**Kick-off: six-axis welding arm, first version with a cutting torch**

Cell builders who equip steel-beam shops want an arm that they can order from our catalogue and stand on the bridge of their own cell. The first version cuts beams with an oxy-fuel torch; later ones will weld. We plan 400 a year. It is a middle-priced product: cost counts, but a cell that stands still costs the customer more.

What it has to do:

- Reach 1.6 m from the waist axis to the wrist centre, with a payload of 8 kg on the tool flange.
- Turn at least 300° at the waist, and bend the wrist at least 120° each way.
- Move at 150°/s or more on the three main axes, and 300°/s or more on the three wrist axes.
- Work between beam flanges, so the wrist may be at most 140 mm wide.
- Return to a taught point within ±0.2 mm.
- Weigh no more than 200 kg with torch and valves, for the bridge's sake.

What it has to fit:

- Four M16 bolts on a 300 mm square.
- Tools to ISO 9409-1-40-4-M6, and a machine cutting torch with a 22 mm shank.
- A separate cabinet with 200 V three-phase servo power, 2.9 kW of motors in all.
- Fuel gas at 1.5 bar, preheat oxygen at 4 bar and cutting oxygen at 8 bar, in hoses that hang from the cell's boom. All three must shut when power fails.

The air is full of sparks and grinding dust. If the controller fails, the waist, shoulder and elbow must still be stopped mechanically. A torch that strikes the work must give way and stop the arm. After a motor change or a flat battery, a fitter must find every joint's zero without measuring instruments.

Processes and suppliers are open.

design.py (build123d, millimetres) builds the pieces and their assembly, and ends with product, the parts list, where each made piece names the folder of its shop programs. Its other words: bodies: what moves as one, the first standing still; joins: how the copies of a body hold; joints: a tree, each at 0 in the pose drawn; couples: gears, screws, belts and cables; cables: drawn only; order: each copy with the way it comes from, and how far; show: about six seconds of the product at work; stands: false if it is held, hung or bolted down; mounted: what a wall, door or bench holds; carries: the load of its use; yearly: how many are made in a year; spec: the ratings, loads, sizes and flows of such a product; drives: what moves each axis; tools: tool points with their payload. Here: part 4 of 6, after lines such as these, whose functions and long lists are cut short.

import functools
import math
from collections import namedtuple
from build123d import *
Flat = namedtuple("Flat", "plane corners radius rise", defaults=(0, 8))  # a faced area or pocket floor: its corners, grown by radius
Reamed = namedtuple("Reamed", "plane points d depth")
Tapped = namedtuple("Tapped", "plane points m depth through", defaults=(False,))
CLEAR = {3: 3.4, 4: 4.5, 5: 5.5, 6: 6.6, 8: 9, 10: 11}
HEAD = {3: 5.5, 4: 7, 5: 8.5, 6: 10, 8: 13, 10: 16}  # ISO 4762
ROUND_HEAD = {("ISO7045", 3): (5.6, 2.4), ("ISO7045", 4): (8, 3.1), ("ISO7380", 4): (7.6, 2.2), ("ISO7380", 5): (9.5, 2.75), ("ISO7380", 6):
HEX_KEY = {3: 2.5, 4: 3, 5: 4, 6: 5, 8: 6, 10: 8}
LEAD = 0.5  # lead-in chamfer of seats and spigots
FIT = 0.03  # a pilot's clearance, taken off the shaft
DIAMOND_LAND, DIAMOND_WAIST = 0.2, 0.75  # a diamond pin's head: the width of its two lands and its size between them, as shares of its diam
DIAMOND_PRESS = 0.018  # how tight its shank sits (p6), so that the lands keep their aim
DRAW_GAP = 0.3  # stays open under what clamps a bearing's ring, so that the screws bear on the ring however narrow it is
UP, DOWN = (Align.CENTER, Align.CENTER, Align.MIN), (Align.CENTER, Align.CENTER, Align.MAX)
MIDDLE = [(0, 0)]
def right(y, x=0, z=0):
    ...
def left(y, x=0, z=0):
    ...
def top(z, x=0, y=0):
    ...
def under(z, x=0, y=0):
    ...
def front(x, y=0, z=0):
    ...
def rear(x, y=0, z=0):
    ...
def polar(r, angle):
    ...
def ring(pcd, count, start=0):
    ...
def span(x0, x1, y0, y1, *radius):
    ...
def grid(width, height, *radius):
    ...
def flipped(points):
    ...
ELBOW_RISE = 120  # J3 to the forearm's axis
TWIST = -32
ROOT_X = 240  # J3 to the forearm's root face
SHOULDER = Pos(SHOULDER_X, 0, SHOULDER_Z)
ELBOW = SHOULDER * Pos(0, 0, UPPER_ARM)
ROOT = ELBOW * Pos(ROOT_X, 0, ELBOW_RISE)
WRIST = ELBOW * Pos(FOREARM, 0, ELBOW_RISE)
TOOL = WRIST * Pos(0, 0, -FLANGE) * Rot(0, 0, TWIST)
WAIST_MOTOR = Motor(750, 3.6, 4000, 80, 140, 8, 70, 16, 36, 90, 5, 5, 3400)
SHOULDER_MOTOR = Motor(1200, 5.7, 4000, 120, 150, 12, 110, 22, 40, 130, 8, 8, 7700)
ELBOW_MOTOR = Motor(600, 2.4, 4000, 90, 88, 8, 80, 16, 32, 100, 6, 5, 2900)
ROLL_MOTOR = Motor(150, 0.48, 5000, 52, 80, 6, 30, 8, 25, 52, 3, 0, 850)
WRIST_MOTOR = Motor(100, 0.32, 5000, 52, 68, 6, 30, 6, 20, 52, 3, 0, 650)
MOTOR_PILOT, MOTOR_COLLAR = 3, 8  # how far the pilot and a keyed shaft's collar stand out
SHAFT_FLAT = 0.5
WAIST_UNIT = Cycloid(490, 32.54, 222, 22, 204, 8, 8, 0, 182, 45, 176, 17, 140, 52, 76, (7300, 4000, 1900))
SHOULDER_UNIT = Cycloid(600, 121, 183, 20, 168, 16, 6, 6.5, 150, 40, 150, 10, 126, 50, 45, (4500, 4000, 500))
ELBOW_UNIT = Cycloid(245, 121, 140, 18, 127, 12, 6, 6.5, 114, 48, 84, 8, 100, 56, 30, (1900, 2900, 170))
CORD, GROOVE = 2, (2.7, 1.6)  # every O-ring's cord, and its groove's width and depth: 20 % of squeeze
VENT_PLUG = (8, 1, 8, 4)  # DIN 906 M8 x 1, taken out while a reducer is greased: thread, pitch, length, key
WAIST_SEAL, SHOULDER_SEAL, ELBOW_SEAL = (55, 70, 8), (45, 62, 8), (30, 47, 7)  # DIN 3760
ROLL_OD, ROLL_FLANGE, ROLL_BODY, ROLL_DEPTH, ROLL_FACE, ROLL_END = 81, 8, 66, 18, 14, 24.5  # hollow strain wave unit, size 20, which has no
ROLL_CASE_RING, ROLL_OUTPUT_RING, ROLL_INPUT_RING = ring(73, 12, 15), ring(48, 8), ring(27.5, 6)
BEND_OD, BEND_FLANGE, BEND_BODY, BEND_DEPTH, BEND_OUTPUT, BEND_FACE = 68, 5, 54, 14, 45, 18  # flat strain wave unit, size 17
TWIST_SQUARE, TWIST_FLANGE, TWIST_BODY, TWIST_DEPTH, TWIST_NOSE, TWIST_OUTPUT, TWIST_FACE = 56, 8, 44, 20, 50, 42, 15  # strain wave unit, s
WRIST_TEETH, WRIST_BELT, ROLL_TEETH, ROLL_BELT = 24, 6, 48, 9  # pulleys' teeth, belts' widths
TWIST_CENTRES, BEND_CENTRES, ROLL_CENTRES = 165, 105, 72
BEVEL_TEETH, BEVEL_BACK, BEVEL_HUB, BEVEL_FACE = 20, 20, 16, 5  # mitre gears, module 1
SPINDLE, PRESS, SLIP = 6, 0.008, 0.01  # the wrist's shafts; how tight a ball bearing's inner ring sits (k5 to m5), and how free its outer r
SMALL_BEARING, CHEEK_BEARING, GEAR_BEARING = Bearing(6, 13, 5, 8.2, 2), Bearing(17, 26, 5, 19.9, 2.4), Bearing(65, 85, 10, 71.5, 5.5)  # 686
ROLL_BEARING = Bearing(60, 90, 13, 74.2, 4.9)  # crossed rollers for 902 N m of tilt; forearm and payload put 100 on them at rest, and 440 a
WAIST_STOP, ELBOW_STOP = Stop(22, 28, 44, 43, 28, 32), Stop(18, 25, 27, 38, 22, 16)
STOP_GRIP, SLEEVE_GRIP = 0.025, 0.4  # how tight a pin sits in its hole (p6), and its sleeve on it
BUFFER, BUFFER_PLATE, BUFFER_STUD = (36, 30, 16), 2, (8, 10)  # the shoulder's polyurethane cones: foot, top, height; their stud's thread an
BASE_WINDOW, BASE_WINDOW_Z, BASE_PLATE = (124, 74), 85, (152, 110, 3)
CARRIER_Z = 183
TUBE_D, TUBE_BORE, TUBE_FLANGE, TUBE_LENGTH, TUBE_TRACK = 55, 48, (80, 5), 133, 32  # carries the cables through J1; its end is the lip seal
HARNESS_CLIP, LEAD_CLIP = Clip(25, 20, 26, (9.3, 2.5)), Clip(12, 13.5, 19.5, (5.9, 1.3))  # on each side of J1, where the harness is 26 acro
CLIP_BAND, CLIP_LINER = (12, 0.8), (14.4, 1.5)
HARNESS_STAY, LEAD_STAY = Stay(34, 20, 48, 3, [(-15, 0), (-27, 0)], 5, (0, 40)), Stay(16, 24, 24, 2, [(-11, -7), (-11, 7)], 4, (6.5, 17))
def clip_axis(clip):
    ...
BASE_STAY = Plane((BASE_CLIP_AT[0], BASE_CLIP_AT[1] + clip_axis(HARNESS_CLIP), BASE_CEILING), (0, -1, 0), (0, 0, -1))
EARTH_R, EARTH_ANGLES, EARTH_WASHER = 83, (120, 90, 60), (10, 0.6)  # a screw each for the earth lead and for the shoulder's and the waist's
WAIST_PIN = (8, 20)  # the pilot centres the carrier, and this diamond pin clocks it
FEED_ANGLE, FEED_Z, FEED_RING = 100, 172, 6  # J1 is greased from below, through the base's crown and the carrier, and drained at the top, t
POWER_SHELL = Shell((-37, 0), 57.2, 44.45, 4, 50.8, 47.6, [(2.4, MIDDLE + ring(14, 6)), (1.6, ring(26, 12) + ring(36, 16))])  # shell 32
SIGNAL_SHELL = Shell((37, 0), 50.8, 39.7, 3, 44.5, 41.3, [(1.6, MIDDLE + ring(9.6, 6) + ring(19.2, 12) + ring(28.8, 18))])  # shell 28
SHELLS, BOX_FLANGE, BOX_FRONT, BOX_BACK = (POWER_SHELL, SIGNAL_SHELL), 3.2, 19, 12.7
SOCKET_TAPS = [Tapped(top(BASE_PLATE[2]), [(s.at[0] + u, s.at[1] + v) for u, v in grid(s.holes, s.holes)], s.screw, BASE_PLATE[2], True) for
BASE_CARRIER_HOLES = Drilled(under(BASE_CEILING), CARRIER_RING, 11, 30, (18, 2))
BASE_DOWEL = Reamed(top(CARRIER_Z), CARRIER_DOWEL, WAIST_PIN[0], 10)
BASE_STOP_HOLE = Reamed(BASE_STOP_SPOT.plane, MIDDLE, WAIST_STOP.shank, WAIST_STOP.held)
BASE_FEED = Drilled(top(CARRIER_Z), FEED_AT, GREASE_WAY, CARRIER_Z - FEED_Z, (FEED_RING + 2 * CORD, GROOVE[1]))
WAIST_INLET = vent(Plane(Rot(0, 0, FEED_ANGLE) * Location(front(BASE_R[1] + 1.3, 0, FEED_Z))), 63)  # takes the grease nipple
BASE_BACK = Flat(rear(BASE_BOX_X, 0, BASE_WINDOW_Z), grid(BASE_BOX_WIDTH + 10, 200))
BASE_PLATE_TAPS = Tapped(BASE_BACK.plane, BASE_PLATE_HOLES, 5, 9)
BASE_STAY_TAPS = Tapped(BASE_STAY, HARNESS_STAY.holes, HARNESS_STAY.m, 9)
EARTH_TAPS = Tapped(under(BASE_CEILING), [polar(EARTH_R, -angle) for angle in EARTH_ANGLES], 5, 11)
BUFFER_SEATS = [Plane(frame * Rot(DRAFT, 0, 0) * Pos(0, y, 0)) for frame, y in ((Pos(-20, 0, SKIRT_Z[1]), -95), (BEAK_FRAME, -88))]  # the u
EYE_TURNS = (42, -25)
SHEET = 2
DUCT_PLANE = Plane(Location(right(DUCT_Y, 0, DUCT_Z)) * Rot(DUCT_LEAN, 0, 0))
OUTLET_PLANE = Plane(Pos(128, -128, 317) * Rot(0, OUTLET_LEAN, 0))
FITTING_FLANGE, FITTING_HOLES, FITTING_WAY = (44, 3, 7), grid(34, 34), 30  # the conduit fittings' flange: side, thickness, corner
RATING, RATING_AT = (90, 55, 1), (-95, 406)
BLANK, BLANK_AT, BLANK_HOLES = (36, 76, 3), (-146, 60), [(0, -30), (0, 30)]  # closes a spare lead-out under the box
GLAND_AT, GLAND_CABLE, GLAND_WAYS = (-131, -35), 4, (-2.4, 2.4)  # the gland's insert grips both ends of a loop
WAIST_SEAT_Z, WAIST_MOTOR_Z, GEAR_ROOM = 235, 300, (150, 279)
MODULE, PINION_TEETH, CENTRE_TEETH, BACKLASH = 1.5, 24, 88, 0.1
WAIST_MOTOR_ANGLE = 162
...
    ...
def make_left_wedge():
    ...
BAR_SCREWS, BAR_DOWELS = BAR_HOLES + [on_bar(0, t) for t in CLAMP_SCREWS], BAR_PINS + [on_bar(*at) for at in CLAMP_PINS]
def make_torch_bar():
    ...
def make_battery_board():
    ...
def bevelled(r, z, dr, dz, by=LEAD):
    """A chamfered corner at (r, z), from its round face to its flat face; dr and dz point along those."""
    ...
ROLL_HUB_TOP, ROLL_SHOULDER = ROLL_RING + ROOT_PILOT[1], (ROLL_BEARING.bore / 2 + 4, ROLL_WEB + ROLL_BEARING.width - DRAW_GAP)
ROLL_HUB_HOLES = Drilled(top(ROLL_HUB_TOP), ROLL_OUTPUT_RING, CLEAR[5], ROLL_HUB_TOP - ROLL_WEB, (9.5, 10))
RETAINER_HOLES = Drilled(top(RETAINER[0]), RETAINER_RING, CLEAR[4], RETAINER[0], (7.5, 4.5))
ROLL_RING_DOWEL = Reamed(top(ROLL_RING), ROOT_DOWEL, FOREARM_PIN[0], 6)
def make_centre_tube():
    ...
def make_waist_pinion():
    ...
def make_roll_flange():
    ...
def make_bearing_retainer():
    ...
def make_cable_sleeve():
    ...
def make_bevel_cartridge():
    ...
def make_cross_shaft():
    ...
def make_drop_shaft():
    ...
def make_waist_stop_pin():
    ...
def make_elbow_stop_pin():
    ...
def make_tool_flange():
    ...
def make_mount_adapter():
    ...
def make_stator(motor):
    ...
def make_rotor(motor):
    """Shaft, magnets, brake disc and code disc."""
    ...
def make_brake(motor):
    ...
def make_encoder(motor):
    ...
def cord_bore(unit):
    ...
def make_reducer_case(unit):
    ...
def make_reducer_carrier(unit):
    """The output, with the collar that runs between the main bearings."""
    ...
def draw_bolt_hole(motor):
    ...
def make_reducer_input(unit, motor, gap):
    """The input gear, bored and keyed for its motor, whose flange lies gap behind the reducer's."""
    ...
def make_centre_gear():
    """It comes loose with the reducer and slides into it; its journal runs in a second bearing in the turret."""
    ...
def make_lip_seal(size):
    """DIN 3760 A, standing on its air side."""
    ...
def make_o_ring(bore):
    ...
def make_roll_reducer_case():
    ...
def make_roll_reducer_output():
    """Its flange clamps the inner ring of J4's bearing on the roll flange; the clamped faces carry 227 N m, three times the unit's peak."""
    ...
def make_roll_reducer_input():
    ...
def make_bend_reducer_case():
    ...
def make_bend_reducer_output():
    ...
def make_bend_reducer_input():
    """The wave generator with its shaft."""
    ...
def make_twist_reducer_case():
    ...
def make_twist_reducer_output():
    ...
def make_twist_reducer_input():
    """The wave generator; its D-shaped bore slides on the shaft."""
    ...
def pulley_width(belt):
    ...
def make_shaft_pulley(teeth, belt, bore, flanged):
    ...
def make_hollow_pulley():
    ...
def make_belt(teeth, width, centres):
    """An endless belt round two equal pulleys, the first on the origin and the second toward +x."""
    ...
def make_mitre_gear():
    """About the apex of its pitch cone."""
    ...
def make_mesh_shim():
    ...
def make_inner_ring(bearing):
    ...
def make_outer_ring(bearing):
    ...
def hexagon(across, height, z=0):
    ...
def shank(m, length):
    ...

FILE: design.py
def stepped(steps):
    """A profile from (start, diameter) steps, of which the last is the end."""
    return [(0, steps[0][0])] + [(d / 2, z) for (a, d), (b, _) in zip(steps, steps[1:]) for z in (a, b)] + [(0, steps[-1][0])]


@functools.cache
def make_screw(standard, m, length):
    """ISO 4762 cap, ISO 7380 button, ISO 7045 pan or ISO 4026 set screw."""
    with BuildPart() as screw:
        if standard == "ISO4762":
            high, key = m, HEX_KEY[m]
            add(turned([*shank(m, length), (HEAD[m] / 2, 0), *bevelled(HEAD[m] / 2, m, -1, -1, 0.1 * m), (0, m)]))
        elif standard == "ISO4026":
            high, key = 0, m / 2
            add(turned([*shank(m, length), (0, 0)]))
        else:
            (d, high), key = ROUND_HEAD[standard, m], m - 2
            add(turned([*shank(m, length), (d / 2, 0), (d / 2, 0.2 * high), (0.44 * d, 0.55 * high, 0.4 * high), (0.27 * d, high), (0, high)]))
        if standard == "ISO7045":
            with Locations((0, 0, high)):
                with PolarLocations(0, 2, 0, 180):
                    Box(0.9 * m, 0.2 * m, 0.6 * high, align=DOWN, mode=Mode.SUBTRACT)
        else:
            add(hexagon(key, -0.55 * (high or m), high), mode=Mode.SUBTRACT)
    return screw.part


def make_nut(m, across, height):
    with BuildPart() as nut:
        add(hexagon(across, height))
        holes(MIDDLE, m)
    return nut.part

def make_lock_nut():
    """ISO 7040 M5."""
    with BuildPart() as nut:
        add(make_nut(5, 8, 4.7))
        add(turned([(2.5, 4.7), (3.75, 4.7), (3.2, 6.2), (2.5, 6.2)]))
    return nut.part


def make_dowel(d, length):
    return turned([(0, 0), *bevelled(d / 2, 0, -1, 1, 0.1 * d)[::-1], *bevelled(d / 2, length, -1, -1, 0.1 * d), (0, length)])


def make_diamond_pin(d, length, held):
    """Its round shank is pressed in just below the face. Its head bears on two lands, toward y, and leaves room along x."""
    shank, r, land, waist = (d + DIAMOND_PRESS) / 2, (d - FIT) / 2, DIAMOND_LAND * d / 2, DIAMOND_WAIST * d / 2
    edge = math.sqrt(r**2 - land**2)
    side = [(land, -d), (land, -edge), (waist, 0), (land, edge), (land, d)]
    with BuildPart() as pin:
        add(make_dowel(d - FIT, length))
        extrude(outline(side + [(-x, -y) for x, y in side]), length, mode=Mode.INTERSECT)
        add(turned([(0, 0), *bevelled(shank, 0, -1, 1, 0.1 * d)[::-1], (shank, held - LEAD), (0, held - LEAD)]))
    return pin.part


def make_stop_sleeve(stop):
    """About the root of its pin's neck."""
    return turned([((stop.neck - SLEEVE_GRIP) / 2, stop.free - stop.high), (stop.sleeve / 2, stop.free - stop.high), (stop.sleeve / 2, stop.free, 1), ((stop.neck - SLEEVE_GRIP) / 2, stop.free)])


def make_buffer_plate():
    return turned([*shank(*BUFFER_STUD), (BUFFER[0] / 2, 0), (BUFFER[0] / 2, BUFFER_PLATE), (0, BUFFER_PLATE)])


def make_buffer_pad():
    return turned([(0, BUFFER_PLATE), (BUFFER[0] / 2, BUFFER_PLATE), (BUFFER[1] / 2, BUFFER[2], 2), (0, BUFFER[2])])


def make_standoff():
    return turned(span(1.5, STANDOFF[0] / 2, 0, STANDOFF[1]))


def make_eye_bolt():
    outer, inner, collar, high, length = EYE
    with BuildPart() as bolt:
        add(turned([*shank(10, length), (collar / 2, 0), (collar / 2, 0.45 * high), (2.8, high), (0, high)]))
        with Locations(right(0, 0, outer / 2)):
            Torus((outer + inner) / 4, (outer - inner) / 4)
    return bolt.part


def make_grease_nipple():
    """DIN 71412 A, M8 x 1."""
    with BuildPart() as nipple:
        add(turned([*shank(VENT_PLUG[0], 5.5), (3, 3), (2.4, 4.4), (2.4, 5.8), (3.25, 6.8), (3.25, 7.9), (1.6, 10.5), (0, 10.5)]))
        add(hexagon(9, 3))
        holes(MIDDLE, 2.5, -5.5, 17)
    return nipple.part


def make_brass_plug():
    with BuildPart() as plug:
        add(turned([*shank(16, 8), (13, 0), (13, 5, 3), (0, 5)]))
        add(hexagon(8, -5, 5), mode=Mode.SUBTRACT)
    return plug.part


def make_vent_plug():
    m, _, length, key = VENT_PLUG
    with BuildPart() as plug:
        add(turned([*shank(m, length), (0, 0)]))
        add(hexagon(key, -length / 2), mode=Mode.SUBTRACT)
    return plug.part


def make_cheek_plug():
    """A flat head and two ribs, which the hole squeezes by a tenth."""
    r, (head, sunk) = CHEEK_ACCESS.d / 2, CHEEK_ACCESS.sink
    ribs = [corner for z in (-6, -4) for corner in ((r - 0.3, z), (1.1 * r, z + 1.2), (1.1 * r, z + 1.6), (r - 0.3, z + 1.6))]
    return turned([(0, -6), *ribs, (r - 0.3, -sunk), (head / 2 - 0.2, -sunk), (head / 2 - 0.2, 0), (0, 0)])


def make_clip_band(clip):
    """Drawn shut, with the harness along y and the screw toward +x."""
    (width, thick), axis = CLIP_BAND, clip_axis(clip)
    loop, bend, upper = axis - thick / 2, CLIP_LINER[1] + thick / 2, 1.5 * thick
    fall = math.degrees(math.asin((axis - upper - bend) / (loop + bend)))
    knee = polar(loop + bend, fall)[0]
    with BuildPart() as band:
        with BuildLine(Plane.XZ) as path:
            Line((clip.end, thick / 2), (0, thick / 2))
            CenterArc((0, axis), loop, -90, -270 - fall)
            CenterArc((knee, upper + bend), bend, 180 - fall, 90 + fall)
            Line((knee, upper), (clip.end, upper))
        with BuildSketch(rear(clip.end, 0, thick / 2)):
            Rectangle(width, thick - 0.01)
        sweep(path=path.line)
        holes([(clip.screw, 0)], 5.3, 0, 5 * thick)
        fillet(band.edges().filter_by(Axis.Z).group_by(Axis.X)[-1], 0.4 * width)
    return band.part


def make_clip_liner(clip):
    return turned(span(clip.size / 2, clip.size / 2 + CLIP_LINER[1], -CLIP_LINER[0] / 2, CLIP_LINER[0] / 2), right(0, 0, clip_axis(clip)))


def make_earth_washer():
    """DIN 6798 A; its teeth bite through the paint."""
    with BuildPart() as washer:
        add(turned(span(2.65, EARTH_WASHER[0] / 2, 0, EARTH_WASHER[1])))
        with PolarLocations(EARTH_WASHER[0] / 2, 11):
            Box(2, 0.5, 2, mode=Mode.SUBTRACT)
    return washer.part


Lug = namedtuple("Lug", "ring thick neck barrel sleeve length")  # an M5 crimp ring terminal; neck: from the stud's axis to the sleeve; length: the sleeve's
EARTH_LUG, MOTOR_LUG, LUG_HOLE, LUG_BARREL = Lug(9.5, 0.8, 7.3, 4, 4.9, 10.5), Lug(8, 0.75, 7, 3.3, 4.3, 10), 5.3, 4.8  # the last: the barrel's length
LUGS = (EARTH_LUG, MOTOR_LUG, MOTOR_LUG)


def make_lug(lug):
    with BuildPart() as terminal:
        with BuildSketch():
            Circle(lug.ring / 2)
            with Locations((lug.neck / 2 - 0.1, 0)):
                Rectangle(lug.neck - 0.2, 0.85 * lug.barrel)  # the neck, which runs into the barrel
            Circle(LUG_HOLE / 2, mode=Mode.SUBTRACT)
        extrude(amount=lug.thick)
        with BuildSketch(front(lug.neck - 0.8, 0, lug.barrel / 2)):
            Circle(lug.barrel / 2)
            Circle(lug.barrel / 2 - lug.thick, mode=Mode.SUBTRACT)
        extrude(amount=LUG_BARREL)
    return terminal.part


def make_lug_sleeve(lug):
    with BuildPart() as sleeve:
        with BuildSketch(front(lug.neck, 0, lug.barrel / 2)):
            Circle(lug.sleeve / 2)
            Circle(lug.barrel / 2 + 0.03, mode=Mode.SUBTRACT)
        extrude(amount=lug.length)
        fillet(sleeve.edges().filter_by(GeomType.CIRCLE).group_by(Axis.X)[-1].sort_by(SortBy.RADIUS)[-1], 0.2)
    return sleeve.part


def make_cable_gland():
    with BuildPart() as gland:
        add(turned([*shank(16, 8), (8, 6.5), (9, 6.5), (9, 23, 3.5), (0, 23)]))
        add(hexagon(19, 5.5))
        add(hexagon(19, 8, 7))
        holes([(0, y) for y in GLAND_WAYS], GLAND_CABLE)
    return gland.part


def make_conduit_fitting():
    (side, thick, corner), (barrel, high, length), insert = FITTING_FLANGE, FITTING, FITTING_WAY / 2 - 0.15
    with BuildPart() as fitting:
        add(plate(grid(side, side, corner), thick, (FITTING_HOLES, CLEAR[4])))
        add(turned([(0, -length), *bevelled(insert, -length, -1, 1)[::-1], (insert, 0), (barrel / 2, 0), (barrel / 2, high), (CONDUIT / 2 + 0.3, high), (CONDUIT / 2 + 0.3, thick), (0, thick)]))
        for trunk in TRUNKS.values():
            holes([polar(TRUNK_RING, trunk.fitting)], trunk.size)
    return fitting.part


def box_receptacle(shell):
    r, end = shell.front / 2, BOX_FLANGE + BOX_FRONT
    with BuildPart() as socket:
        add(plate(grid(shell.side, shell.side, 4), BOX_FLANGE, (grid(shell.holes, shell.holes), CLEAR[shell.screw])))
        add(turned([(0, -BOX_BACK), (shell.back / 2, -BOX_BACK), (shell.back / 2, 1), (r, 1), (r, end), (r - 4, end), (r - 4, 8), (0, 8)]))
        with Locations((0, r - 4, 8)):  # key
            Box(3, 2.4, 12, align=UP)
        for size, points in shell.pins:
            with Locations(*[(x, y, 8) for x, y in points]):
                Cylinder(size / 2, 7, align=UP)
    return socket.part


def make_power_receptacle():
    return box_receptacle(POWER_SHELL)


def make_base_receptacle():
    return box_receptacle(SIGNAL_SHELL)


def make_receptacle(m):
    with BuildPart() as socket:
        add(turned([*shank(m, SOCKET_BACK), (m / 2 + 3, 0), (m / 2 + 3, SOCKET_FLANGE), (m / 2, SOCKET_FLANGE), (m / 2, SOCKET_FRONT), (m / 2 - 2, SOCKET_FRONT), (m / 2 - 2, 6), (0, 6)]))
        with Locations((0, m / 2 - 2, 6)):  # key
            Box(m / 8, 2, SOCKET_FRONT - 7, align=UP)
        holes(ring(0.4 * m, 6) + MIDDLE, m / 14, 6, 8)
    return socket.part


def plug_length(m):
    return SOCKET_FLANGE + 2.7 * m


def make_plug(m):
    """Coupling nut, shell and cable clamp, about its receptacle's panel."""
    z = lambda share: SOCKET_FLANGE + share * (plug_length(m) - SOCKET_FLANGE)
    with BuildPart() as plug:
        add(turned(stepped([(z(0), m + 9), (z(0.1), m + 7), (z(0.14), m + 9), (z(0.36), m + 3), (z(0.44), m + 8), (z(0.6), m + 2), (z(0.84), m + 6), (z(1), 0)])))
        Cylinder(m / 2, SOCKET_FRONT + 0.5, align=UP, mode=Mode.SUBTRACT)
    return plug.part


def make_junction_block():
    with BuildPart() as block:
        add(plate(grid(2 * JUNCTION_HOLES[1][0] + 10, 14, 3), 3, (JUNCTION_HOLES, CLEAR[4])))
        extrude(outline(grid(*JUNCTION[:2], 2)), JUNCTION[2])
        for k, socket in enumerate(JUNCTION_IN + JUNCTION_OUT):
            with Locations(socket):
                if k - len(JUNCTION_IN) in LEAD_SOCKETS:
                    Cylinder(LEAD_PLUG / 2, JUNCTION_SOCKET[2], align=DOWN, mode=Mode.SUBTRACT)
                    key = Rot(0, 0, 45 * k) * Pos(0, LEAD_PLUG / 2)
                else:
                    Box(*JUNCTION_SOCKET, align=DOWN, mode=Mode.SUBTRACT)
                    key = Pos(k - 5.5, JUNCTION_SOCKET[1] / 2)
                with Locations(key):  # each socket has its keyway in another place
                    Box(1, 2, JUNCTION_SOCKET[2], align=DOWN, mode=Mode.SUBTRACT)
    return block.part


VALVE_TAPS = Tapped(under(0), VALVE_HOLES, 5, 10, True)


def make_gas_valve():
    with BuildPart() as valve:
        extrude(outline(grid(*VALVE_BODY[:2], 3)), VALVE_BODY[2])
        Cylinder(8, COIL_Z + COIL[2] + 3, align=UP)
        add(turned(stepped(VALVE_PIPE), front(0, 0, VALVE_AXIS)))
        with Locations(front(0, 0, VALVE_AXIS)):
            Cylinder(3, 400, mode=Mode.SUBTRACT)
        machine(VALVE_TAPS)
    return valve.part


def make_valve_coil():
    with BuildPart() as coil:
        with Locations((-8, 0, COIL_Z)):
            Box(*COIL, align=UP)
        fillet(coil.edges().filter_by(Axis.Z), 4)
        holes(MIDDLE, 16)
    return coil.part


MOUNT_SET_TAPS = [Tapped(Plane(Rot(0, 0, a) * Location(front(MOUNT_D / 2, 0, -MOUNT_SET_Z))), MIDDLE, 5, (MOUNT_D - ADAPTER_D) / 2 + 0.5, True) for a in MOUNT_SET]
MOUNT_TAPS = Tapped(left(MOUNT_FLAT), flipped(BAR_HOLES), 6, 14, True)
TORCH_HEAD_TAP = Tapped(top(TORCH_NUT[1]), MIDDLE, TORCH_THREAD[0], TORCH_THREAD[1] + 3, True)
MOUNT_PIN_HOLES = CLAMP_PIN_HOLES._replace(points=flipped(BAR_PINS))
MOUNT_KEY_HOLE = Reamed(top(-ADAPTER_LENGTH), flipped(ADAPTER_KEY.points), TORCH_DOWEL[0], TORCH_DOWEL[1] - ADAPTER_KEY.depth + 0.5)
MOUNT_JOINT = [(MOUNT_D / 2, -MOUNT_TOP - MOUNT_FLANGE), (MOUNT_PIVOT[0] / 2, -MOUNT_TOP - MOUNT_FLANGE), (MOUNT_PIVOT[0] / 2, -MOUNT_TOP - MOUNT_FLANGE - MOUNT_PIVOT[1]), (0, -MOUNT_TOP - MOUNT_FLANGE - MOUNT_PIVOT[1])]


def mount_part(profile, *features):
    with BuildPart() as part:
        add(turned(profile))
        machine(*features)
    return part.part


def mount_flat(y):
    return Flat(left(y), span(-30, 30, 0, 100))


def make_mount_flange():
    return mount_part([*MOUNT_JOINT[::-1], *bevelled(MOUNT_D / 2, -MOUNT_TOP, -1, -1, 1), *bevelled(ADAPTER_D / 2, -MOUNT_TOP, 1, -1)[::-1], (ADAPTER_D / 2, -ADAPTER_LENGTH), (0, -ADAPTER_LENGTH)], *MOUNT_SET_TAPS, MOUNT_KEY_HOLE)


def make_mount_body():
    r = MOUNT_D / 2
    return mount_part([(0, -MOUNT_END), (r - 2, -MOUNT_END, 1.5), (r - 2, -MOUNT_RING[1]), (r - 8, -MOUNT_RING[1]), (r - 8, -MOUNT_RING[0]), (r, -MOUNT_RING[0]), *MOUNT_JOINT], mount_flat(MOUNT_FLAT), MOUNT_TAPS, MOUNT_PIN_HOLES)


def make_mount_ring():
    return mount_part(span(MOUNT_D / 2 - 8, MOUNT_D / 2, -MOUNT_RING[1], -MOUNT_RING[0]), mount_flat(MOUNT_FLAT - 1))


def make_torch():
    splay_end = TORCH_TAIL - HOSE_NUT[1] - ARRESTOR[1]
    with BuildPart() as torch:
        add(turned(stepped(TORCH_BODY)))
        for root, inlet in zip(PIPE_ROOTS, TORCH_PIPES):
            loft([disc(PIPE_D / 2, top(TORCH_BODY[-1][0], *root)), disc(PIPE_D / 2, top(splay_end, *inlet))])
        with Locations(*[(x, y, splay_end) for x, y in TORCH_PIPES]):
            Cylinder(ARRESTOR[0] / 2, ARRESTOR[1], align=UP)
            add(hexagon(*HOSE_NUT, ARRESTOR[1]))
    return torch.part


def make_torch_head():
    """It unscrews, so that the torch's shank goes into the clamp from above."""
    low, high, size = TORCH_NUT
    with BuildPart() as head:
        add(turned(stepped(TORCH_HEAD)))
        add(turned([(0, low), (size / 2, low, 7), (size / 2, high, 4), (0, high)]))
        machine(TORCH_HEAD_TAP)
        with Locations((0, 0, TORCH_HEAD[0][0])):
            Cylinder(NOZZLE[0] / 2, NOZZLE_HELD, align=UP, mode=Mode.SUBTRACT)
    return head.part


def make_nozzle():
    return turned([(1, -TORCH_TIP), (NOZZLE[0] / 2 - 1.5, -TORCH_TIP), (NOZZLE[0] / 2, 8 - TORCH_TIP), (NOZZLE[0] / 2, NOZZLE[1] + NOZZLE_HELD - TORCH_TIP), (1, NOZZLE[1] + NOZZLE_HELD - TORCH_TIP)])


# ================================================================ where the pieces lie
def on(plane, points=MIDDLE, z=0):
    return [Location(plane) * Pos(x, y, z) for x, y in points]


def over(feature, z=0, frame=Location()):
    """A place over each hole of a feature, so far above its face."""
    return [frame * at for at in on(feature.plane, feature.points, z)]


def within(frame, places):
    return [frame * at for at in places]


def turn(angle):
    return Rot(0, 0, angle)


def facing(plane, at, mate=(0, 0), z=0):
    """A diamond pin's place: its x lies on the line to the pilot or the round dowel that it works with."""
    return Location(plane) * Pos(*at, z) * turn(math.degrees(math.atan2(mate[1] - at[1], mate[0] - at[0])))


def beside_pilot(hole, frame=Location()):
    return frame * facing(hole.plane, hole.points[0], z=-hole.depth)


FLIP = Rot(180, 0, 0)
WAIST_UNIT_AT = Location(under(WAIST_SEAT_Z))
WAIST_MOTOR_ON = Location(under(WAIST_MOTOR_Z, *WAIST_MOTOR_AT)) * turn(180)
PINION_TURN = WAIST_MOTOR_ANGLE + 180 + 180 / PINION_TEETH
PINION_AT = Pos(*WAIST_MOTOR_AT, WAIST_MOTOR_Z - MOTOR_COLLAR - PINION_LENGTH) * turn(PINION_TURN)
SHOULDER_UNIT_AT = SHOULDER * Location(right(SHOULDER_SEAT_Y))
SHOULDER_MOTOR_ON = SHOULDER * Location(right(SHOULDER_MOTOR_Y)) * turn(90)
ELBOW_UNIT_AT = ELBOW * Location(right(ELBOW_SEAT_Y))
ELBOW_MOTOR_ON = ELBOW * Location(right(ELBOW_MOTOR_Y)) * turn(-90)
ROLL_UNIT_AT = ELBOW * Location(front(ROLL_SEAT_X, 0, ELBOW_RISE))
ROLL_BEARING_AT, RETAINER_AT = ELBOW * Location(front(ROLL_BEARING_X, 0, ELBOW_RISE)), ELBOW * Location(ROLL_FRONT.plane.offset(DRAW_GAP))
ROLL_FLANGE_AT = ELBOW * Location(front(ROOT_X - ROLL_RING, 0, ELBOW_RISE))
ROLL_MOTOR_ON = ELBOW * Location(front(ROLL_MOTOR_X, *ROLL_MOTOR_AT)) * turn(180)
ROLL_PULLEY_AT = ROLL_UNIT_AT * Pos(0, 0, -ROLL_END - pulley_width(ROLL_BELT) / 2) * turn(ROLL_LEAN - 90)
ROLL_DRIVER_AT = ROLL_PULLEY_AT * Pos(ROLL_CENTRES, 0, 0) * turn(90)
BRACKET_AT = ELBOW * Location(left(BRACKET_Y, ROLL_MOTOR_X + BRACKET_THICK, sum(BRACKET_Z) / 2))
JUNCTION_ON = ELBOW * Location(JUNCTION_PAD.plane)
BEND_UNIT_AT = WRIST * Location(left(BEND_MOTOR_Y))
BEND_PLATE_AT = WRIST * Location(BEND_RECESS.plane)
BEND_MOTOR_ON = BEND_PLATE_AT * turn(90)
BEND_BELT_AT = WRIST * Location(left(BEND_BELT_Y, -BEND_CENTRES))
TWIST_PLATE_AT = WRIST * Location(TWIST_RECESS.plane)
TWIST_MOTOR_ON = TWIST_PLATE_AT * turn(90)
TWIST_BELT_AT = WRIST * Location(right(TWIST_BELT_Y, -TWIST_CENTRES))
WRIST_CANS = [BEND_MOTOR_ON * turn(BEND_SOCKET_TURN), TWIST_MOTOR_ON]
MOTOR_PULLEYS, WRIST_PULLEYS = [BEND_BELT_AT * turn(90), TWIST_BELT_AT * turn(90)], [BEND_BELT_AT * Pos(BEND_CENTRES, 0, 0), TWIST_BELT_AT * Pos(TWIST_CENTRES, 0, 0)]
CROSS, DROP = WRIST * Location(right(0)), WRIST * Location(under(0)) * turn(180 / BEVEL_TEETH)
CARTRIDGES = [axis * Pos(0, 0, CARTRIDGE_AT) for axis in (CROSS, DROP)]
SMALL_BEARINGS = [at * Pos(0, 0, z) for at in CARTRIDGES for z in (0, CARTRIDGE[4] - SMALL_BEARING.width)]
GEAR_BEARING_AT = Location(top(GEAR_ROOM[1]))
CHEEK_BEARING_AT = CARTRIDGES[0] * Pos(0, 0, CARTRIDGE[3])
TWIST_UNIT_AT = WRIST * Location(under(-HAND_END))
TOOL_FLANGE_AT = TOOL * FLIP * Pos(0, 0, -FLANGE_THICK)
BAR_AT = TOOL * Location(right(MOUNT_FLAT + BAR_THICK))
BASE_PLATE_AT, PORT_PLATE_AT, REAR_COVER_AT = Location(BASE_BACK.plane), ELBOW * Location(PORT_FACE.plane), Location(HATCH_FACE.plane)
BOARD_AT = REAR_COVER_AT * FLIP * Pos(0, 0, STANDOFF[1] - SHEET)
BOX_SOCKETS = on(BASE_PLATE_AT, [shell.at for shell in SHELLS], BASE_PLATE[2])
LARGE_SOCKET, SMALL_SOCKET = on(PORT_PLATE_AT, PORT_SOCKETS, PORT[2])
STAYS = [Location(BASE_STAY), Location(TURRET_STAY)]
LEAD_STAY_AT = WRIST * Location(LEAD_STAY_TAPS.plane)
CLIP_SEATS = [*[at * Location(front(0, *HARNESS_STAY.clip)) for at in STAYS], LEAD_STAY_AT * Location(front(0, *LEAD_STAY.clip)), ELBOW * Location(LEAD_LUG_TAP.plane)]
CLIPS = [at * turn(angle) * Pos(-clip.screw, 0, 0) for at, angle, clip in zip(CLIP_SEATS, (-90, 180, 0, -90), (HARNESS_CLIP, HARNESS_CLIP, LEAD_CLIP, LEAD_CLIP))]
EARTH_LUGS_AT = [at * turn(-angle - 90) for at, angle in zip(over(EARTH_TAPS, EARTH_WASHER[1]), EARTH_ANGLES)]
BELT_GUARD_AT = ELBOW * Location(BELT_GUARD_TAPS.plane)
NIPPLE_AT = Location(WAIST_INLET.thread.plane)
VENTS = [Location(WAIST_VENT.thread.plane), Location(SHOULDER_VENT.thread.plane), ELBOW * Location(ELBOW_VENT.thread.plane), *[WRIST * Location(way_in.thread.plane) for way_in in HAND_VENTS]]
WAIST_STOP_ON, ELBOW_STOP_ON = Location(BASE_STOP_HOLE.plane), ELBOW * Location(ELBOW_STOP_HOLE.plane.offset(-ELBOW_STOP_WELL[1]))
FITTINGS = [Location(OUTLET_PLANE), ELBOW * Location(INLET_SPOT.plane) * turn(90)]
TORCH_DOWELS = on(BAR_AT, BAR_DOWELS[::2])
TORCH_DIAMONDS = [beside_pilot(ADAPTER_KEY, TOOL * FLIP)] + [facing(BAR_AT, at, mate) for at, mate in zip(BAR_DOWELS[1::2], BAR_DOWELS[::2])]
WEDGES = [ELBOW * PAD_FRAME * Pos(0, y, 0) for y in WEDGE_Y]
DECK_TOP = ELBOW * DECK * Pos(0, 0, DECK_HEIGHT)
VALVES_AT = on(DECK_TOP, VALVES)
MOTORS = {"Waist": (WAIST_MOTOR, WAIST_MOTOR_ON), "Shoulder": (SHOULDER_MOTOR, SHOULDER_MOTOR_ON), "Elbow": (ELBOW_MOTOR, ELBOW_MOTOR_ON), "Roll": (ROLL_MOTOR, ROLL_MOTOR_ON), "Bend": (WRIST_MOTOR, BEND_MOTOR_ON), "Twist": (WRIST_MOTOR, TWIST_MOTOR_ON)}


def case_screws(unit, at):
    return on(at, ring(unit.pcd, unit.count), unit.flange - unit.sunk)


def motor_screws(name, plate_thick=0):
    motor, at = MOTORS[name]
    return on(at, ring(motor.pcd, 4, 45), plate_thick) if plate_thick else on(at * FLIP, ring(motor.pcd, 4, 45), motor.flange)


def draw_bolt(unit_at, motor):
    hole = draw_bolt_hole(motor)
    return over(hole, -hole.sink[1], unit_at)


def set_screw(frame, reach):
    """On a flat toward +x, with its top so far from the axis."""
    return frame * Location(front(reach))


ON_FLAT = SPINDLE / 2 - SHAFT_FLAT
# Cap screws are of class 12.9. Screws without a lock nut or toothed washer go in with thread-locking compound; plugs, fittings and covers' faces get sealant.
SCREWS = {  # standard, thread, length, places
    "Waist carrier screw": ("ISO4762", 10, 40, over(BASE_CARRIER_HOLES, -BASE_CARRIER_HOLES.sink[1])),
    "Base plate screw": ("ISO7380", 5, 10, over(BASE_PLATE_TAPS, BASE_PLATE[2])),
    "Power receptacle screw": ("ISO4762", POWER_SHELL.screw, 8, over(SOCKET_TAPS[0], BOX_FLANGE, BASE_PLATE_AT)),
    "Receptacle screw": ("ISO4762", SIGNAL_SHELL.screw, 8, over(SOCKET_TAPS[1], BOX_FLANGE, BASE_PLATE_AT)),
    "Earth screw": ("ISO4762", 5, 10, [at * Pos(0, 0, lug.thick) for at, lug in zip(EARTH_LUGS_AT, LUGS)]),

    "Stay screw": ("ISO4762", 5, 10, over(BASE_STAY_TAPS, HARNESS_STAY.thick) + over(TURRET_STAY_TAPS, HARNESS_STAY.thick)),
    "Lead stay screw": ("ISO4762", 4, 10, over(LEAD_STAY_TAPS, LEAD_STAY.thick, WRIST)),
    "Clip screw": ("ISO4762", 5, 12, [at * Pos(0, 0, 2 * CLIP_BAND[1]) for at in CLIP_SEATS]),
    "Waist case screw": ("ISO4762", 8, 35, case_screws(WAIST_UNIT, WAIST_UNIT_AT)),
    "Waist motor screw": ("ISO4762", 5, 16, motor_screws("Waist")),
    "Pinion screw": ("ISO4762", 5, 12, on(PINION_AT * FLIP, MIDDLE, PINION_WASHER[1])),
    "Shoulder case screw": ("ISO4762", 6, 25, case_screws(SHOULDER_UNIT, SHOULDER_UNIT_AT)),
    "Shoulder draw bolt": ("ISO4762", 8, 25, draw_bolt(SHOULDER_UNIT_AT, SHOULDER_MOTOR)),
    "Shoulder motor screw": ("ISO4762", 8, 25, motor_screws("Shoulder")),
    "Shoulder cover screw": ("ISO4762", 4, 12, over(DRUM_TAPS, COVER_FLANGE)),
    "Lid screw": ("ISO7045", 4, 8, over(LID_TAPS, SHEET)),
    "Rear cover screw": ("ISO7045", 4, 10, over(HATCH_TAPS, SHEET)),
    "Board screw": ("ISO7045", 3, 8, on(BOARD_AT, BOARD_HOLES, BOARD[2])),
    "Guard screw": ("ISO7045", 4, 8, over(GUARD_TAPS, SHEET)),
    "Duct drain screw": ("ISO4762", 6, 8, over(DUCT_DRAIN)),
    "Fitting screw": ("ISO7380", 4, 8, over(OUTLET_TAPS, FITTING_FLANGE[1]) + over(INLET_TAPS, FITTING_FLANGE[1], ELBOW)),
    "Rating plate screw": ("ISO7045", 4, 6, over(RATING_TAPS, RATING[2])),
    "Blanking screw": ("ISO7045", 4, 10, over(BLANK_TAPS, BLANK[2])),
    "Lower hub screw": ("ISO4762", 6, 30, over(LOWER_HUB.small, 0, SHOULDER)),
    "Lower hub bolt": ("ISO4762", SHOULDER_CLUSTER.big, 30, over(LOWER_HUB.big, 0, SHOULDER)),
    "Upper hub screw": ("ISO4762", 6, 30, over(UPPER_HUB.small, 0, SHOULDER)),
    "Upper hub bolt": ("ISO4762", ELBOW_CLUSTER.big, 30, over(UPPER_HUB.big, 0, SHOULDER)),
    "Grease plug": ("ISO7380", 6, 8, over(LOWER_HUB.plug, 0, SHOULDER) + over(UPPER_HUB.plug, 0, SHOULDER)),
    "Elbow case screw": ("ISO4762", 6, 25, case_screws(ELBOW_UNIT, ELBOW_UNIT_AT)),
    "Elbow draw bolt": ("ISO4762", 5, 20, draw_bolt(ELBOW_UNIT_AT, ELBOW_MOTOR)),
    "Elbow motor screw": ("ISO4762", 6, 20, motor_screws("Elbow")),
    "Elbow cover screw": ("ISO4762", 4, 12, over(ELBOW_LID_TAPS, COVER_FLANGE, ELBOW)),
    "Junction screw": ("ISO4762", 4, 10, over(JUNCTION_TAPS, 3, ELBOW)),
    "Port plate screw": ("ISO7045", 3, 8, over(PORT_TAPS, PORT[2], ELBOW)),
    "Roll case screw": ("ISO4762", 3, 16, over(ROLL_TAPS, ROLL_FLANGE, ELBOW)),
    "Hollow pulley screw": ("ISO4762", 3, 16, on(ROLL_PULLEY_AT * FLIP, ROLL_INPUT_RING, pulley_width(ROLL_BELT) / 2)),
    "Roll motor screw": ("ISO4762", 3, 8, motor_screws("Roll", BRACKET_THICK)),
    "Roll pulley set screw": ("ISO4026", 3, 8, [set_screw(ROLL_DRIVER_AT, ROLL_MOTOR.shaft / 2 - SHAFT_FLAT + 8)]),
    "Bracket screw": ("ISO4762", 5, 12, over(BRACKET_TAPS, BRACKET_THICK, ELBOW)),
    "Belt guard screw": ("ISO4762", 4, 10, over(BELT_GUARD_TAPS, SHEET, ELBOW)),
    "Front wedge screw": ("ISO4762", 6, 25, [at * Location(WEDGE_COUNTERBORES[1].plane) for at in WEDGES]),
    "Rear wedge screw": ("ISO4762", 6, 50, [at * Location(WEDGE_COUNTERBORES[0].plane) for at in WEDGES]),
    "Deck screw": ("ISO4762", 5, 12, on(ELBOW * DECK, LIP_HOLES, SHEET)),
    "Valve screw": ("ISO4762", 5, 10, [at for valve in VALVES_AT for at in over(VALVE_TAPS, SHEET, valve)]),
    "Hose bracket screw": ("ISO7380", 5, 12, on(DECK_TOP * Pos(BULKHEAD_X, 0, 0), BULKHEAD_HOLES, SHEET)),
    "Retainer screw": ("ISO4762", 4, 12, over(RETAINER_HOLES, -RETAINER_HOLES.sink[1], RETAINER_AT)),
    "Roll flange screw": ("ISO4762", 5, 40, over(ROLL_HUB_HOLES, -ROLL_HUB_HOLES.sink[1], ROLL_FLANGE_AT)),
    "Root screw": ("ISO4762", 5, 35, on(ROOT * Location(front(ROOT_SEAT)), ROOT_SCREWS)),
    "Collar screw": ("ISO4762", 5, 25, over(FORK_TAPS, COLLAR[2], WRIST)),
    "Bend case screw": ("ISO4762", 3, 12, over(BEND_TAPS, BEND_FLANGE, WRIST)),
    "Bend motor screw": ("ISO4762", 3, 8, motor_screws("Bend", MOTOR_PLATE[2])),
    "Twist motor screw": ("ISO4762", 3, 8, motor_screws("Twist", MOTOR_PLATE[2])),
    "Bend plate screw": ("ISO4762", 3, 8, over(BEND_PLATE_TAPS, MOTOR_PLATE[2], WRIST)),
    "Twist plate screw": ("ISO4762", 3, 8, over(TWIST_PLATE_TAPS, MOTOR_PLATE[2], WRIST)),
    "Pulley set screw": ("ISO4026", 3, 5, [set_screw(at, ON_FLAT + 5) for at in MOTOR_PULLEYS + WRIST_PULLEYS]),
    "Right cover screw": ("ISO4762", 3, 10, on(WRIST * Location(FORK_RIGHT_FACE.plane), RIGHT_COVER_HOLES, COVER_FLANGE)),
    "Left cover screw": ("ISO4762", 3, 10, over(LEFT_COVER_TAPS, COVER_FLANGE, WRIST)),
    "Wrist body screw": ("ISO4762", 4, 55, over(HAND_HOLES, -HAND_HOLES.sink[1], WRIST)),
    "Cartridge set screw": ("ISO4026", 3, 6, [at for taps in (TRUNNION_TAP, HAND_SET_TAPS) for at in over(taps, CARTRIDGE_GROOVE[0] / 2 + 6 - HEAD_R, WRIST)]),
    "Gear set screw": ("ISO4026", 3, 5, [set_screw(axis * Pos(0, 0, BEVEL_BACK - 4), ON_FLAT + 5) for axis in (CROSS, DROP)]),
    "Twist case screw": ("ISO4762", 4, 16, over(HAND_TAPS, TWIST_FLANGE, WRIST)),
    "Tool flange screw": ("ISO4762", 3, 12, over(FLANGE_HOLES, -FLANGE_HOLES.sink[1], TOOL_FLANGE_AT)),
    "Adapter screw": ("ISO4762", 6, 20, over(ADAPTER_HOLES, -ADAPTER_HOLES.sink[1], TOOL * FLIP)),
    "Mount set screw": ("ISO4026", 5, 8, [over(taps, (ADAPTER_GROOVE[0] - MOUNT_D) / 2 + 8, TOOL)[0] for taps in MOUNT_SET_TAPS]),
    "Bar screw": ("ISO4762", 6, 20, on(BAR_AT * FLIP, flipped(BAR_SCREWS)[::-1])),
    "Clamp screw": ("ISO4762", 4, 25, over(CLAMP_HOLES, -CLAMP_HOLES.sink[1], TOOL * TORCH_AT)),
}


def screw(name):
    return make_screw(*SCREWS[name][:3])


def places(name):
    return SCREWS[name][3]


if __name__ == "__main__":
    assembly = Compound(children=[
        make_base(),  # Base-1
        BASE_PLATE_AT * make_base_plate(),  # Base plate-1
        BOX_SOCKETS[0] * make_power_receptacle(),  # Power receptacle-1
        BOX_SOCKETS[1] * make_base_receptacle(),  # Base receptacle-1
        WAIST_STOP_ON * make_waist_stop_pin(),  # Waist stop pin-1
        WAIST_STOP_ON * make_stop_sleeve(WAIST_STOP),  # Waist stop sleeve-1
        over(BASE_FEED, -GROOVE[1] / 2)[0] * make_o_ring(FEED_RING),  # Drain O-ring-1
        *[at * make_earth_washer() for at in over(EARTH_TAPS)],  # Earth washer
        EARTH_LUGS_AT[0] * make_lug(EARTH_LUG),  # Earth lug-1
        EARTH_LUGS_AT[0] * make_lug_sleeve(EARTH_LUG),  # Earth lug sleeve-1
        *[at * make_lug(MOTOR_LUG) for at in EARTH_LUGS_AT[1:]],  # Motor earth lug
        *[at * make_lug_sleeve(MOTOR_LUG) for at in EARTH_LUGS_AT[1:]],  # Motor earth lug sleeve
        *[at * make_harness_stay() for at in STAYS],  # Harness stay
        *[at * make_clip_band(HARNESS_CLIP) for at in CLIPS[:2]],  # Clip band
        *[at * make_clip_liner(HARNESS_CLIP) for at in CLIPS[:2]],  # Clip liner
        LEAD_STAY_AT * make_lead_stay(),  # Lead stay-1
        *[at * make_clip_band(LEAD_CLIP) for at in CLIPS[2:]],  # Lead clip band
        *[at * make_clip_liner(LEAD_CLIP) for at in CLIPS[2:]],  # Lead clip liner
        *[at * FLIP * Pos(0, 0, stay.thick) * make_lock_nut() for at, stay in zip(CLIP_SEATS, (HARNESS_STAY, HARNESS_STAY, LEAD_STAY))],  # Clip nut
        Pos(0, 0, CARRIER_Z - TUBE_FLANGE[1]) * make_centre_tube(),  # Centre tube-1
        Pos(0, 0, CARRIER_Z - GROOVE[1] / 2) * make_o_ring(TUBE_FLANGE[0] - 2 * CORD),  # Tube O-ring-1
        beside_pilot(BASE_DOWEL) * make_diamond_pin(*WAIST_PIN, BASE_DOWEL.depth),  # Waist dowel-1
        WAIST_UNIT_AT * make_reducer_carrier(WAIST_UNIT),  # Waist reducer carrier-1
        WAIST_UNIT_AT * make_reducer_case(WAIST_UNIT),  # Waist reducer case-1
        WAIST_UNIT_AT * turn(-WAIST_MOTOR_ANGLE) * make_centre_gear(),  # Waist centre gear-1
        WAIST_UNIT_AT * Pos(0, 0, GROOVE[1] / 2) * make_o_ring(cord_bore(WAIST_UNIT)),  # Waist O-ring-1
        make_turret(),  # Turret-1
        GEAR_BEARING_AT * make_inner_ring(GEAR_BEARING),  # Gear bearing inner ring-1
        GEAR_BEARING_AT * make_outer_ring(GEAR_BEARING),  # Gear bearing outer ring-1
        Location(WAIST_SEAL_SEAT.plane) * Pos(0, 0, -WAIST_SEAL_DEPTH) * make_lip_seal(WAIST_SEAL),  # Waist seal-1
        *[Location(seat) * make_buffer_plate() for seat in BUFFER_SEATS],  # Buffer plate
        *[Location(seat) * make_buffer_pad() for seat in BUFFER_SEATS],  # Buffer pad
        WAIST_MOTOR_ON * Pos(0, 0, MOTOR_PILOT + GROOVE[1] / 2) * make_o_ring(WAIST_MOTOR.pilot - 2 * CORD),  # Motor O-ring-1
        WAIST_MOTOR_ON * make_stator(WAIST_MOTOR),  # Waist stator-1
        WAIST_MOTOR_ON * turn(180 - PINION_TURN) * make_rotor(WAIST_MOTOR),  # Waist rotor-1
        WAIST_MOTOR_ON * make_brake(WAIST_MOTOR),  # Waist brake-1
        WAIST_MOTOR_ON * make_encoder(WAIST_MOTOR),  # Waist encoder-1
        PINION_AT * make_waist_pinion(),  # Waist pinion-1
        PINION_AT * FLIP * make_pinion_washer(),  # Pinion washer-1
        NIPPLE_AT * make_grease_nipple(),  # Grease nipple-1
        *[at * make_vent_plug() for at in VENTS],  # Vent plug
        Location(TURRET_CROWN.plane) * make_turret_lid(),  # Turret lid-1
        REAR_COVER_AT * make_rear_cover(),  # Rear cover-1
        *[at * make_standoff() for at in on(BOARD_AT, BOARD_HOLES, -STANDOFF[1])],  # Standoff
        BOARD_AT * make_battery_board(),  # Battery board-1
        Location(DUCT_PLANE) * make_cable_guard(),  # Cable guard-1
        Location(RATING_TAPS.plane) * make_rating_plate(),  # Rating plate-1
        Location(BLANK_PAD.plane) * make_blanking_plate(),  # Blanking plate-1
        Location(GLAND_SPOT.plane) * make_cable_gland(),  # Cable gland-1
        *[at * turn(angle) * make_eye_bolt() for at, angle in zip(over(EYE_TAPS), EYE_TURNS)],  # Eye bolt
        *[at * make_conduit_fitting() for at in FITTINGS],  # Conduit fitting
        SHOULDER_UNIT_AT * Pos(0, 0, -SHOULDER_FACE.steps[2][1]) * make_lip_seal(SHOULDER_SEAL),  # Shoulder seal-1
        SHOULDER_UNIT_AT * Pos(0, 0, GROOVE[1] / 2) * make_o_ring(cord_bore(SHOULDER_UNIT)),  # Shoulder O-ring-1
        SHOULDER_UNIT_AT * make_reducer_case(SHOULDER_UNIT),  # Shoulder reducer case-1
        SHOULDER_UNIT_AT * make_reducer_carrier(SHOULDER_UNIT),  # Shoulder reducer carrier-1
        SHOULDER_UNIT_AT * turn(90) * make_reducer_input(SHOULDER_UNIT, SHOULDER_MOTOR, SHOULDER_MOTOR_Y - SHOULDER_SEAT_Y),  # Shoulder input gear-1
        SHOULDER_MOTOR_ON * make_stator(SHOULDER_MOTOR),  # Shoulder stator-1
        SHOULDER_MOTOR_ON * make_rotor(SHOULDER_MOTOR),  # Shoulder rotor-1
        SHOULDER_MOTOR_ON * make_brake(SHOULDER_MOTOR),  # Shoulder brake-1
        SHOULDER_MOTOR_ON * make_encoder(SHOULDER_MOTOR),  # Shoulder encoder-1
        Location(DRUM_FACE.plane) * make_shoulder_cover(),  # Shoulder cover-1
        SHOULDER * make_upper_arm(),  # Upper arm-1
        *[beside_pilot(hub.dowel, SHOULDER) * make_diamond_pin(*HUB_PIN, hub.dowel.depth) for hub in (LOWER_HUB, UPPER_HUB)],  # Hub dowel
        ELBOW * make_elbow_housing(),  # Elbow housing-1
        ELBOW_UNIT_AT * Pos(0, 0, -ELBOW_FACE.steps[2][1]) * make_lip_seal(ELBOW_SEAL),  # Elbow seal-1
        ELBOW_UNIT_AT * Pos(0, 0, GROOVE[1] / 2) * make_o_ring(cord_bore(ELBOW_UNIT)),  # Elbow O-ring-1
        ELBOW_UNIT_AT * make_reducer_case(ELBOW_UNIT),  # Elbow reducer case-1
        ELBOW_UNIT_AT * make_reducer_carrier(ELBOW_UNIT),  # Elbow reducer carrier-1
        ELBOW_UNIT_AT * turn(-90) * make_reducer_input(ELBOW_UNIT, ELBOW_MOTOR, ELBOW_MOTOR_Y - ELBOW_SEAT_Y),  # Elbow input gear-1
        ELBOW_MOTOR_ON * make_stator(ELBOW_MOTOR),  # Elbow stator-1
        ELBOW_MOTOR_ON * make_rotor(ELBOW_MOTOR),  # Elbow rotor-1
        ELBOW_MOTOR_ON * make_brake(ELBOW_MOTOR),  # Elbow brake-1
        ELBOW_MOTOR_ON * make_encoder(ELBOW_MOTOR),  # Elbow encoder-1
        ELBOW * Location(ELBOW_LID_FACE.plane) * make_elbow_cover(),  # Elbow cover-1
        ELBOW * Location(BRASS_SPOT.plane) * make_brass_plug(),  # Brass plug-1
        ELBOW_STOP_ON * make_elbow_stop_pin(),  # Elbow stop pin-1
        ELBOW_STOP_ON * make_stop_sleeve(ELBOW_STOP),  # Elbow stop sleeve-1
        JUNCTION_ON * make_junction_block(),  # Junction block-1
        PORT_PLATE_AT * make_port_plate(),  # Port plate-1
        LARGE_SOCKET * make_receptacle(25),  # Large receptacle-1
        LARGE_SOCKET * FLIP * Pos(0, 0, PORT[2]) * make_nut(25, 29, PANEL_NUT),  # Large panel nut-1
        SMALL_SOCKET * make_receptacle(12),  # Small receptacle-1
        SMALL_SOCKET * FLIP * Pos(0, 0, PORT[2]) * make_nut(12, 16, PANEL_NUT),  # Small panel nut-1
        LARGE_SOCKET * make_plug(25),  # Large plug-1
        SMALL_SOCKET * make_plug(12),  # Small plug-1
        ROLL_UNIT_AT * make_roll_reducer_case(),  # Roll reducer case-1
        ROLL_UNIT_AT * make_roll_reducer_output(),  # Roll reducer output-1
        ROLL_UNIT_AT * turn(ROLL_LEAN - 90) * make_roll_reducer_input(),  # Roll reducer input-1
        ROLL_PULLEY_AT * make_hollow_pulley(),  # Hollow pulley-1
        ROLL_PULLEY_AT * make_belt(ROLL_TEETH, ROLL_BELT, ROLL_CENTRES),  # Roll belt-1
        ROLL_DRIVER_AT * make_shaft_pulley(ROLL_TEETH, ROLL_BELT, ROLL_MOTOR.shaft, False),  # Roll pulley-1
        BRACKET_AT * make_roll_motor_bracket(),  # Roll motor bracket-1
        *[at * make_dowel(*BRACKET_DOWEL) for at in over(BRACKET_PIN_HOLES, -BRACKET_PIN_HOLES.depth, ELBOW)],  # Bracket dowel
        BELT_GUARD_AT * make_belt_guard(),  # Belt guard-1

        ROLL_MOTOR_ON * make_stator(ROLL_MOTOR),  # Roll stator-1
        ROLL_MOTOR_ON * turn(ROLL_LEAN - 180) * make_rotor(ROLL_MOTOR),  # Roll rotor-1
        ROLL_MOTOR_ON * make_brake(ROLL_MOTOR),  # Roll brake-1
        ROLL_MOTOR_ON * make_encoder(ROLL_MOTOR),  # Roll encoder-1
        WEDGES[0] * make_right_wedge(),  # Right wedge-1
        WEDGES[1] * make_left_wedge(),  # Left wedge-1
        ELBOW * DECK * make_valve_deck(),  # Valve deck-1
        *[at * make_gas_valve() for at in VALVES_AT],  # Gas valve
        *[at * make_valve_coil() for at in VALVES_AT],  # Valve coil
        DECK_TOP * Pos(BULKHEAD_X, 0, 0) * make_hose_bracket(),  # Hose bracket-1
        *[at * FLIP * Pos(0, 0, 2 * SHEET) * make_lock_nut() for at in places("Hose bracket screw")],  # Hose bracket nut
        ROLL_BEARING_AT * make_inner_ring(ROLL_BEARING),  # Roll bearing inner ring-1
        ROLL_BEARING_AT * make_outer_ring(ROLL_BEARING),  # Roll bearing outer ring-1
        RETAINER_AT * make_bearing_retainer(),  # Bearing retainer-1
        ROLL_FLANGE_AT * make_roll_flange(),  # Roll flange-1
        ROLL_FLANGE_AT * Pos(0, 0, ROLL_HUB_TOP + SLEEVE[4]) * FLIP * make_cable_sleeve(),  # Cable sleeve-1
        *[beside_pilot(hole, frame) * make_diamond_pin(*FOREARM_PIN, hole.depth) for hole, frame in ((ROLL_RING_DOWEL, ROLL_FLANGE_AT), (FORK_DOWEL, WRIST))],  # Forearm dowel
        ROOT * make_forearm(),  # Forearm-1
        WRIST * make_wrist_fork(),  # Wrist fork-1
        *[at * make_cheek_plug() for at in over(CHEEK_ACCESS, 0, WRIST)],  # Cheek plug
        WRIST * Location(FORK_RIGHT_FACE.plane) * make_right_wrist_cover(),  # Right wrist cover-1
        WRIST * Location(FORK_LEFT_FACE.plane) * make_left_wrist_cover(),  # Left wrist cover-1
        *[at * make_motor_plate() for at in (BEND_PLATE_AT, TWIST_PLATE_AT)],  # Motor plate
        *[at * make_stator(WRIST_MOTOR) for at in (BEND_MOTOR_ON, TWIST_MOTOR_ON)],  # Wrist stator
        *[at * make_rotor(WRIST_MOTOR) for at in (BEND_MOTOR_ON, TWIST_MOTOR_ON)],  # Wrist rotor
        *[at * make_brake(WRIST_MOTOR) for at in WRIST_CANS],  # Wrist brake
        *[at * make_encoder(WRIST_MOTOR) for at in WRIST_CANS],  # Wrist encoder
        *[at * make_shaft_pulley(WRIST_TEETH, WRIST_BELT, SPINDLE, False) for at in MOTOR_PULLEYS],  # Motor pulley
        *[at * make_shaft_pulley(WRIST_TEETH, WRIST_BELT, SPINDLE, True) for at in WRIST_PULLEYS],  # Wrist pulley
        BEND_BELT_AT * make_belt(WRIST_TEETH, WRIST_BELT, BEND_CENTRES),  # Bend belt-1
        TWIST_BELT_AT * make_belt(WRIST_TEETH, WRIST_BELT, TWIST_CENTRES),  # Twist belt-1
        BEND_UNIT_AT * make_bend_reducer_case(),  # Bend reducer case-1
        BEND_UNIT_AT * make_bend_reducer_input(),  # Bend reducer input-1
        BEND_UNIT_AT * make_bend_reducer_output(),  # Bend reducer output-1
        WRIST * make_wrist_body(),  # Wrist body-1
        *[at * make_bevel_cartridge() for at in CARTRIDGES],  # Bevel cartridge
        *[at * make_inner_ring(SMALL_BEARING) for at in SMALL_BEARINGS],  # Shaft bearing inner ring
        *[at * make_outer_ring(SMALL_BEARING) for at in SMALL_BEARINGS],  # Shaft bearing outer ring
        CHEEK_BEARING_AT * make_inner_ring(CHEEK_BEARING),  # Cheek bearing inner ring-1
        CHEEK_BEARING_AT * make_outer_ring(CHEEK_BEARING),  # Cheek bearing outer ring-1
        CROSS * Pos(0, 0, BEVEL_SHAFT_START) * make_cross_shaft(),  # Cross shaft-1
        DROP * Pos(0, 0, BEVEL_SHAFT_START) * make_drop_shaft(),  # Drop shaft-1
        *[axis * make_mitre_gear() for axis in (CROSS, DROP)],  # Mitre gear
        *[axis * Pos(0, 0, BEVEL_BACK) * make_mesh_shim() for axis in (CROSS, DROP)],  # Mesh shim
        TWIST_UNIT_AT * make_twist_reducer_case(),  # Twist reducer case-1
        DROP * Pos(0, 0, HAND_END) * make_twist_reducer_input(),  # Twist reducer input-1
        TWIST_UNIT_AT * turn(-TWIST) * make_twist_reducer_output(),  # Twist reducer output-1
        TOOL_FLANGE_AT * make_tool_flange(),  # Tool flange-1
        beside_pilot(FLANGE_DOWEL_HOLE, TOOL_FLANGE_AT) * make_diamond_pin(*TOOL_PIN, FLANGE_DOWEL_HOLE.depth),  # Tool dowel-1
        TOOL * FLIP * make_mount_adapter(),  # Mount adapter-1
        TOOL * make_mount_flange(),  # Collision mount flange-1
        TOOL * make_mount_body(),  # Collision mount body-1
        TOOL * make_mount_ring(),  # Collision mount ring-1
        BAR_AT * make_torch_bar(),  # Torch bar-1
        *[at * make_dowel(*TORCH_DOWEL) for at in TORCH_DOWELS],  # Torch dowel
        *[at * make_diamond_pin(*TORCH_DOWEL, BAR_THICK) for at in TORCH_DIAMONDS],  # Torch diamond dowel
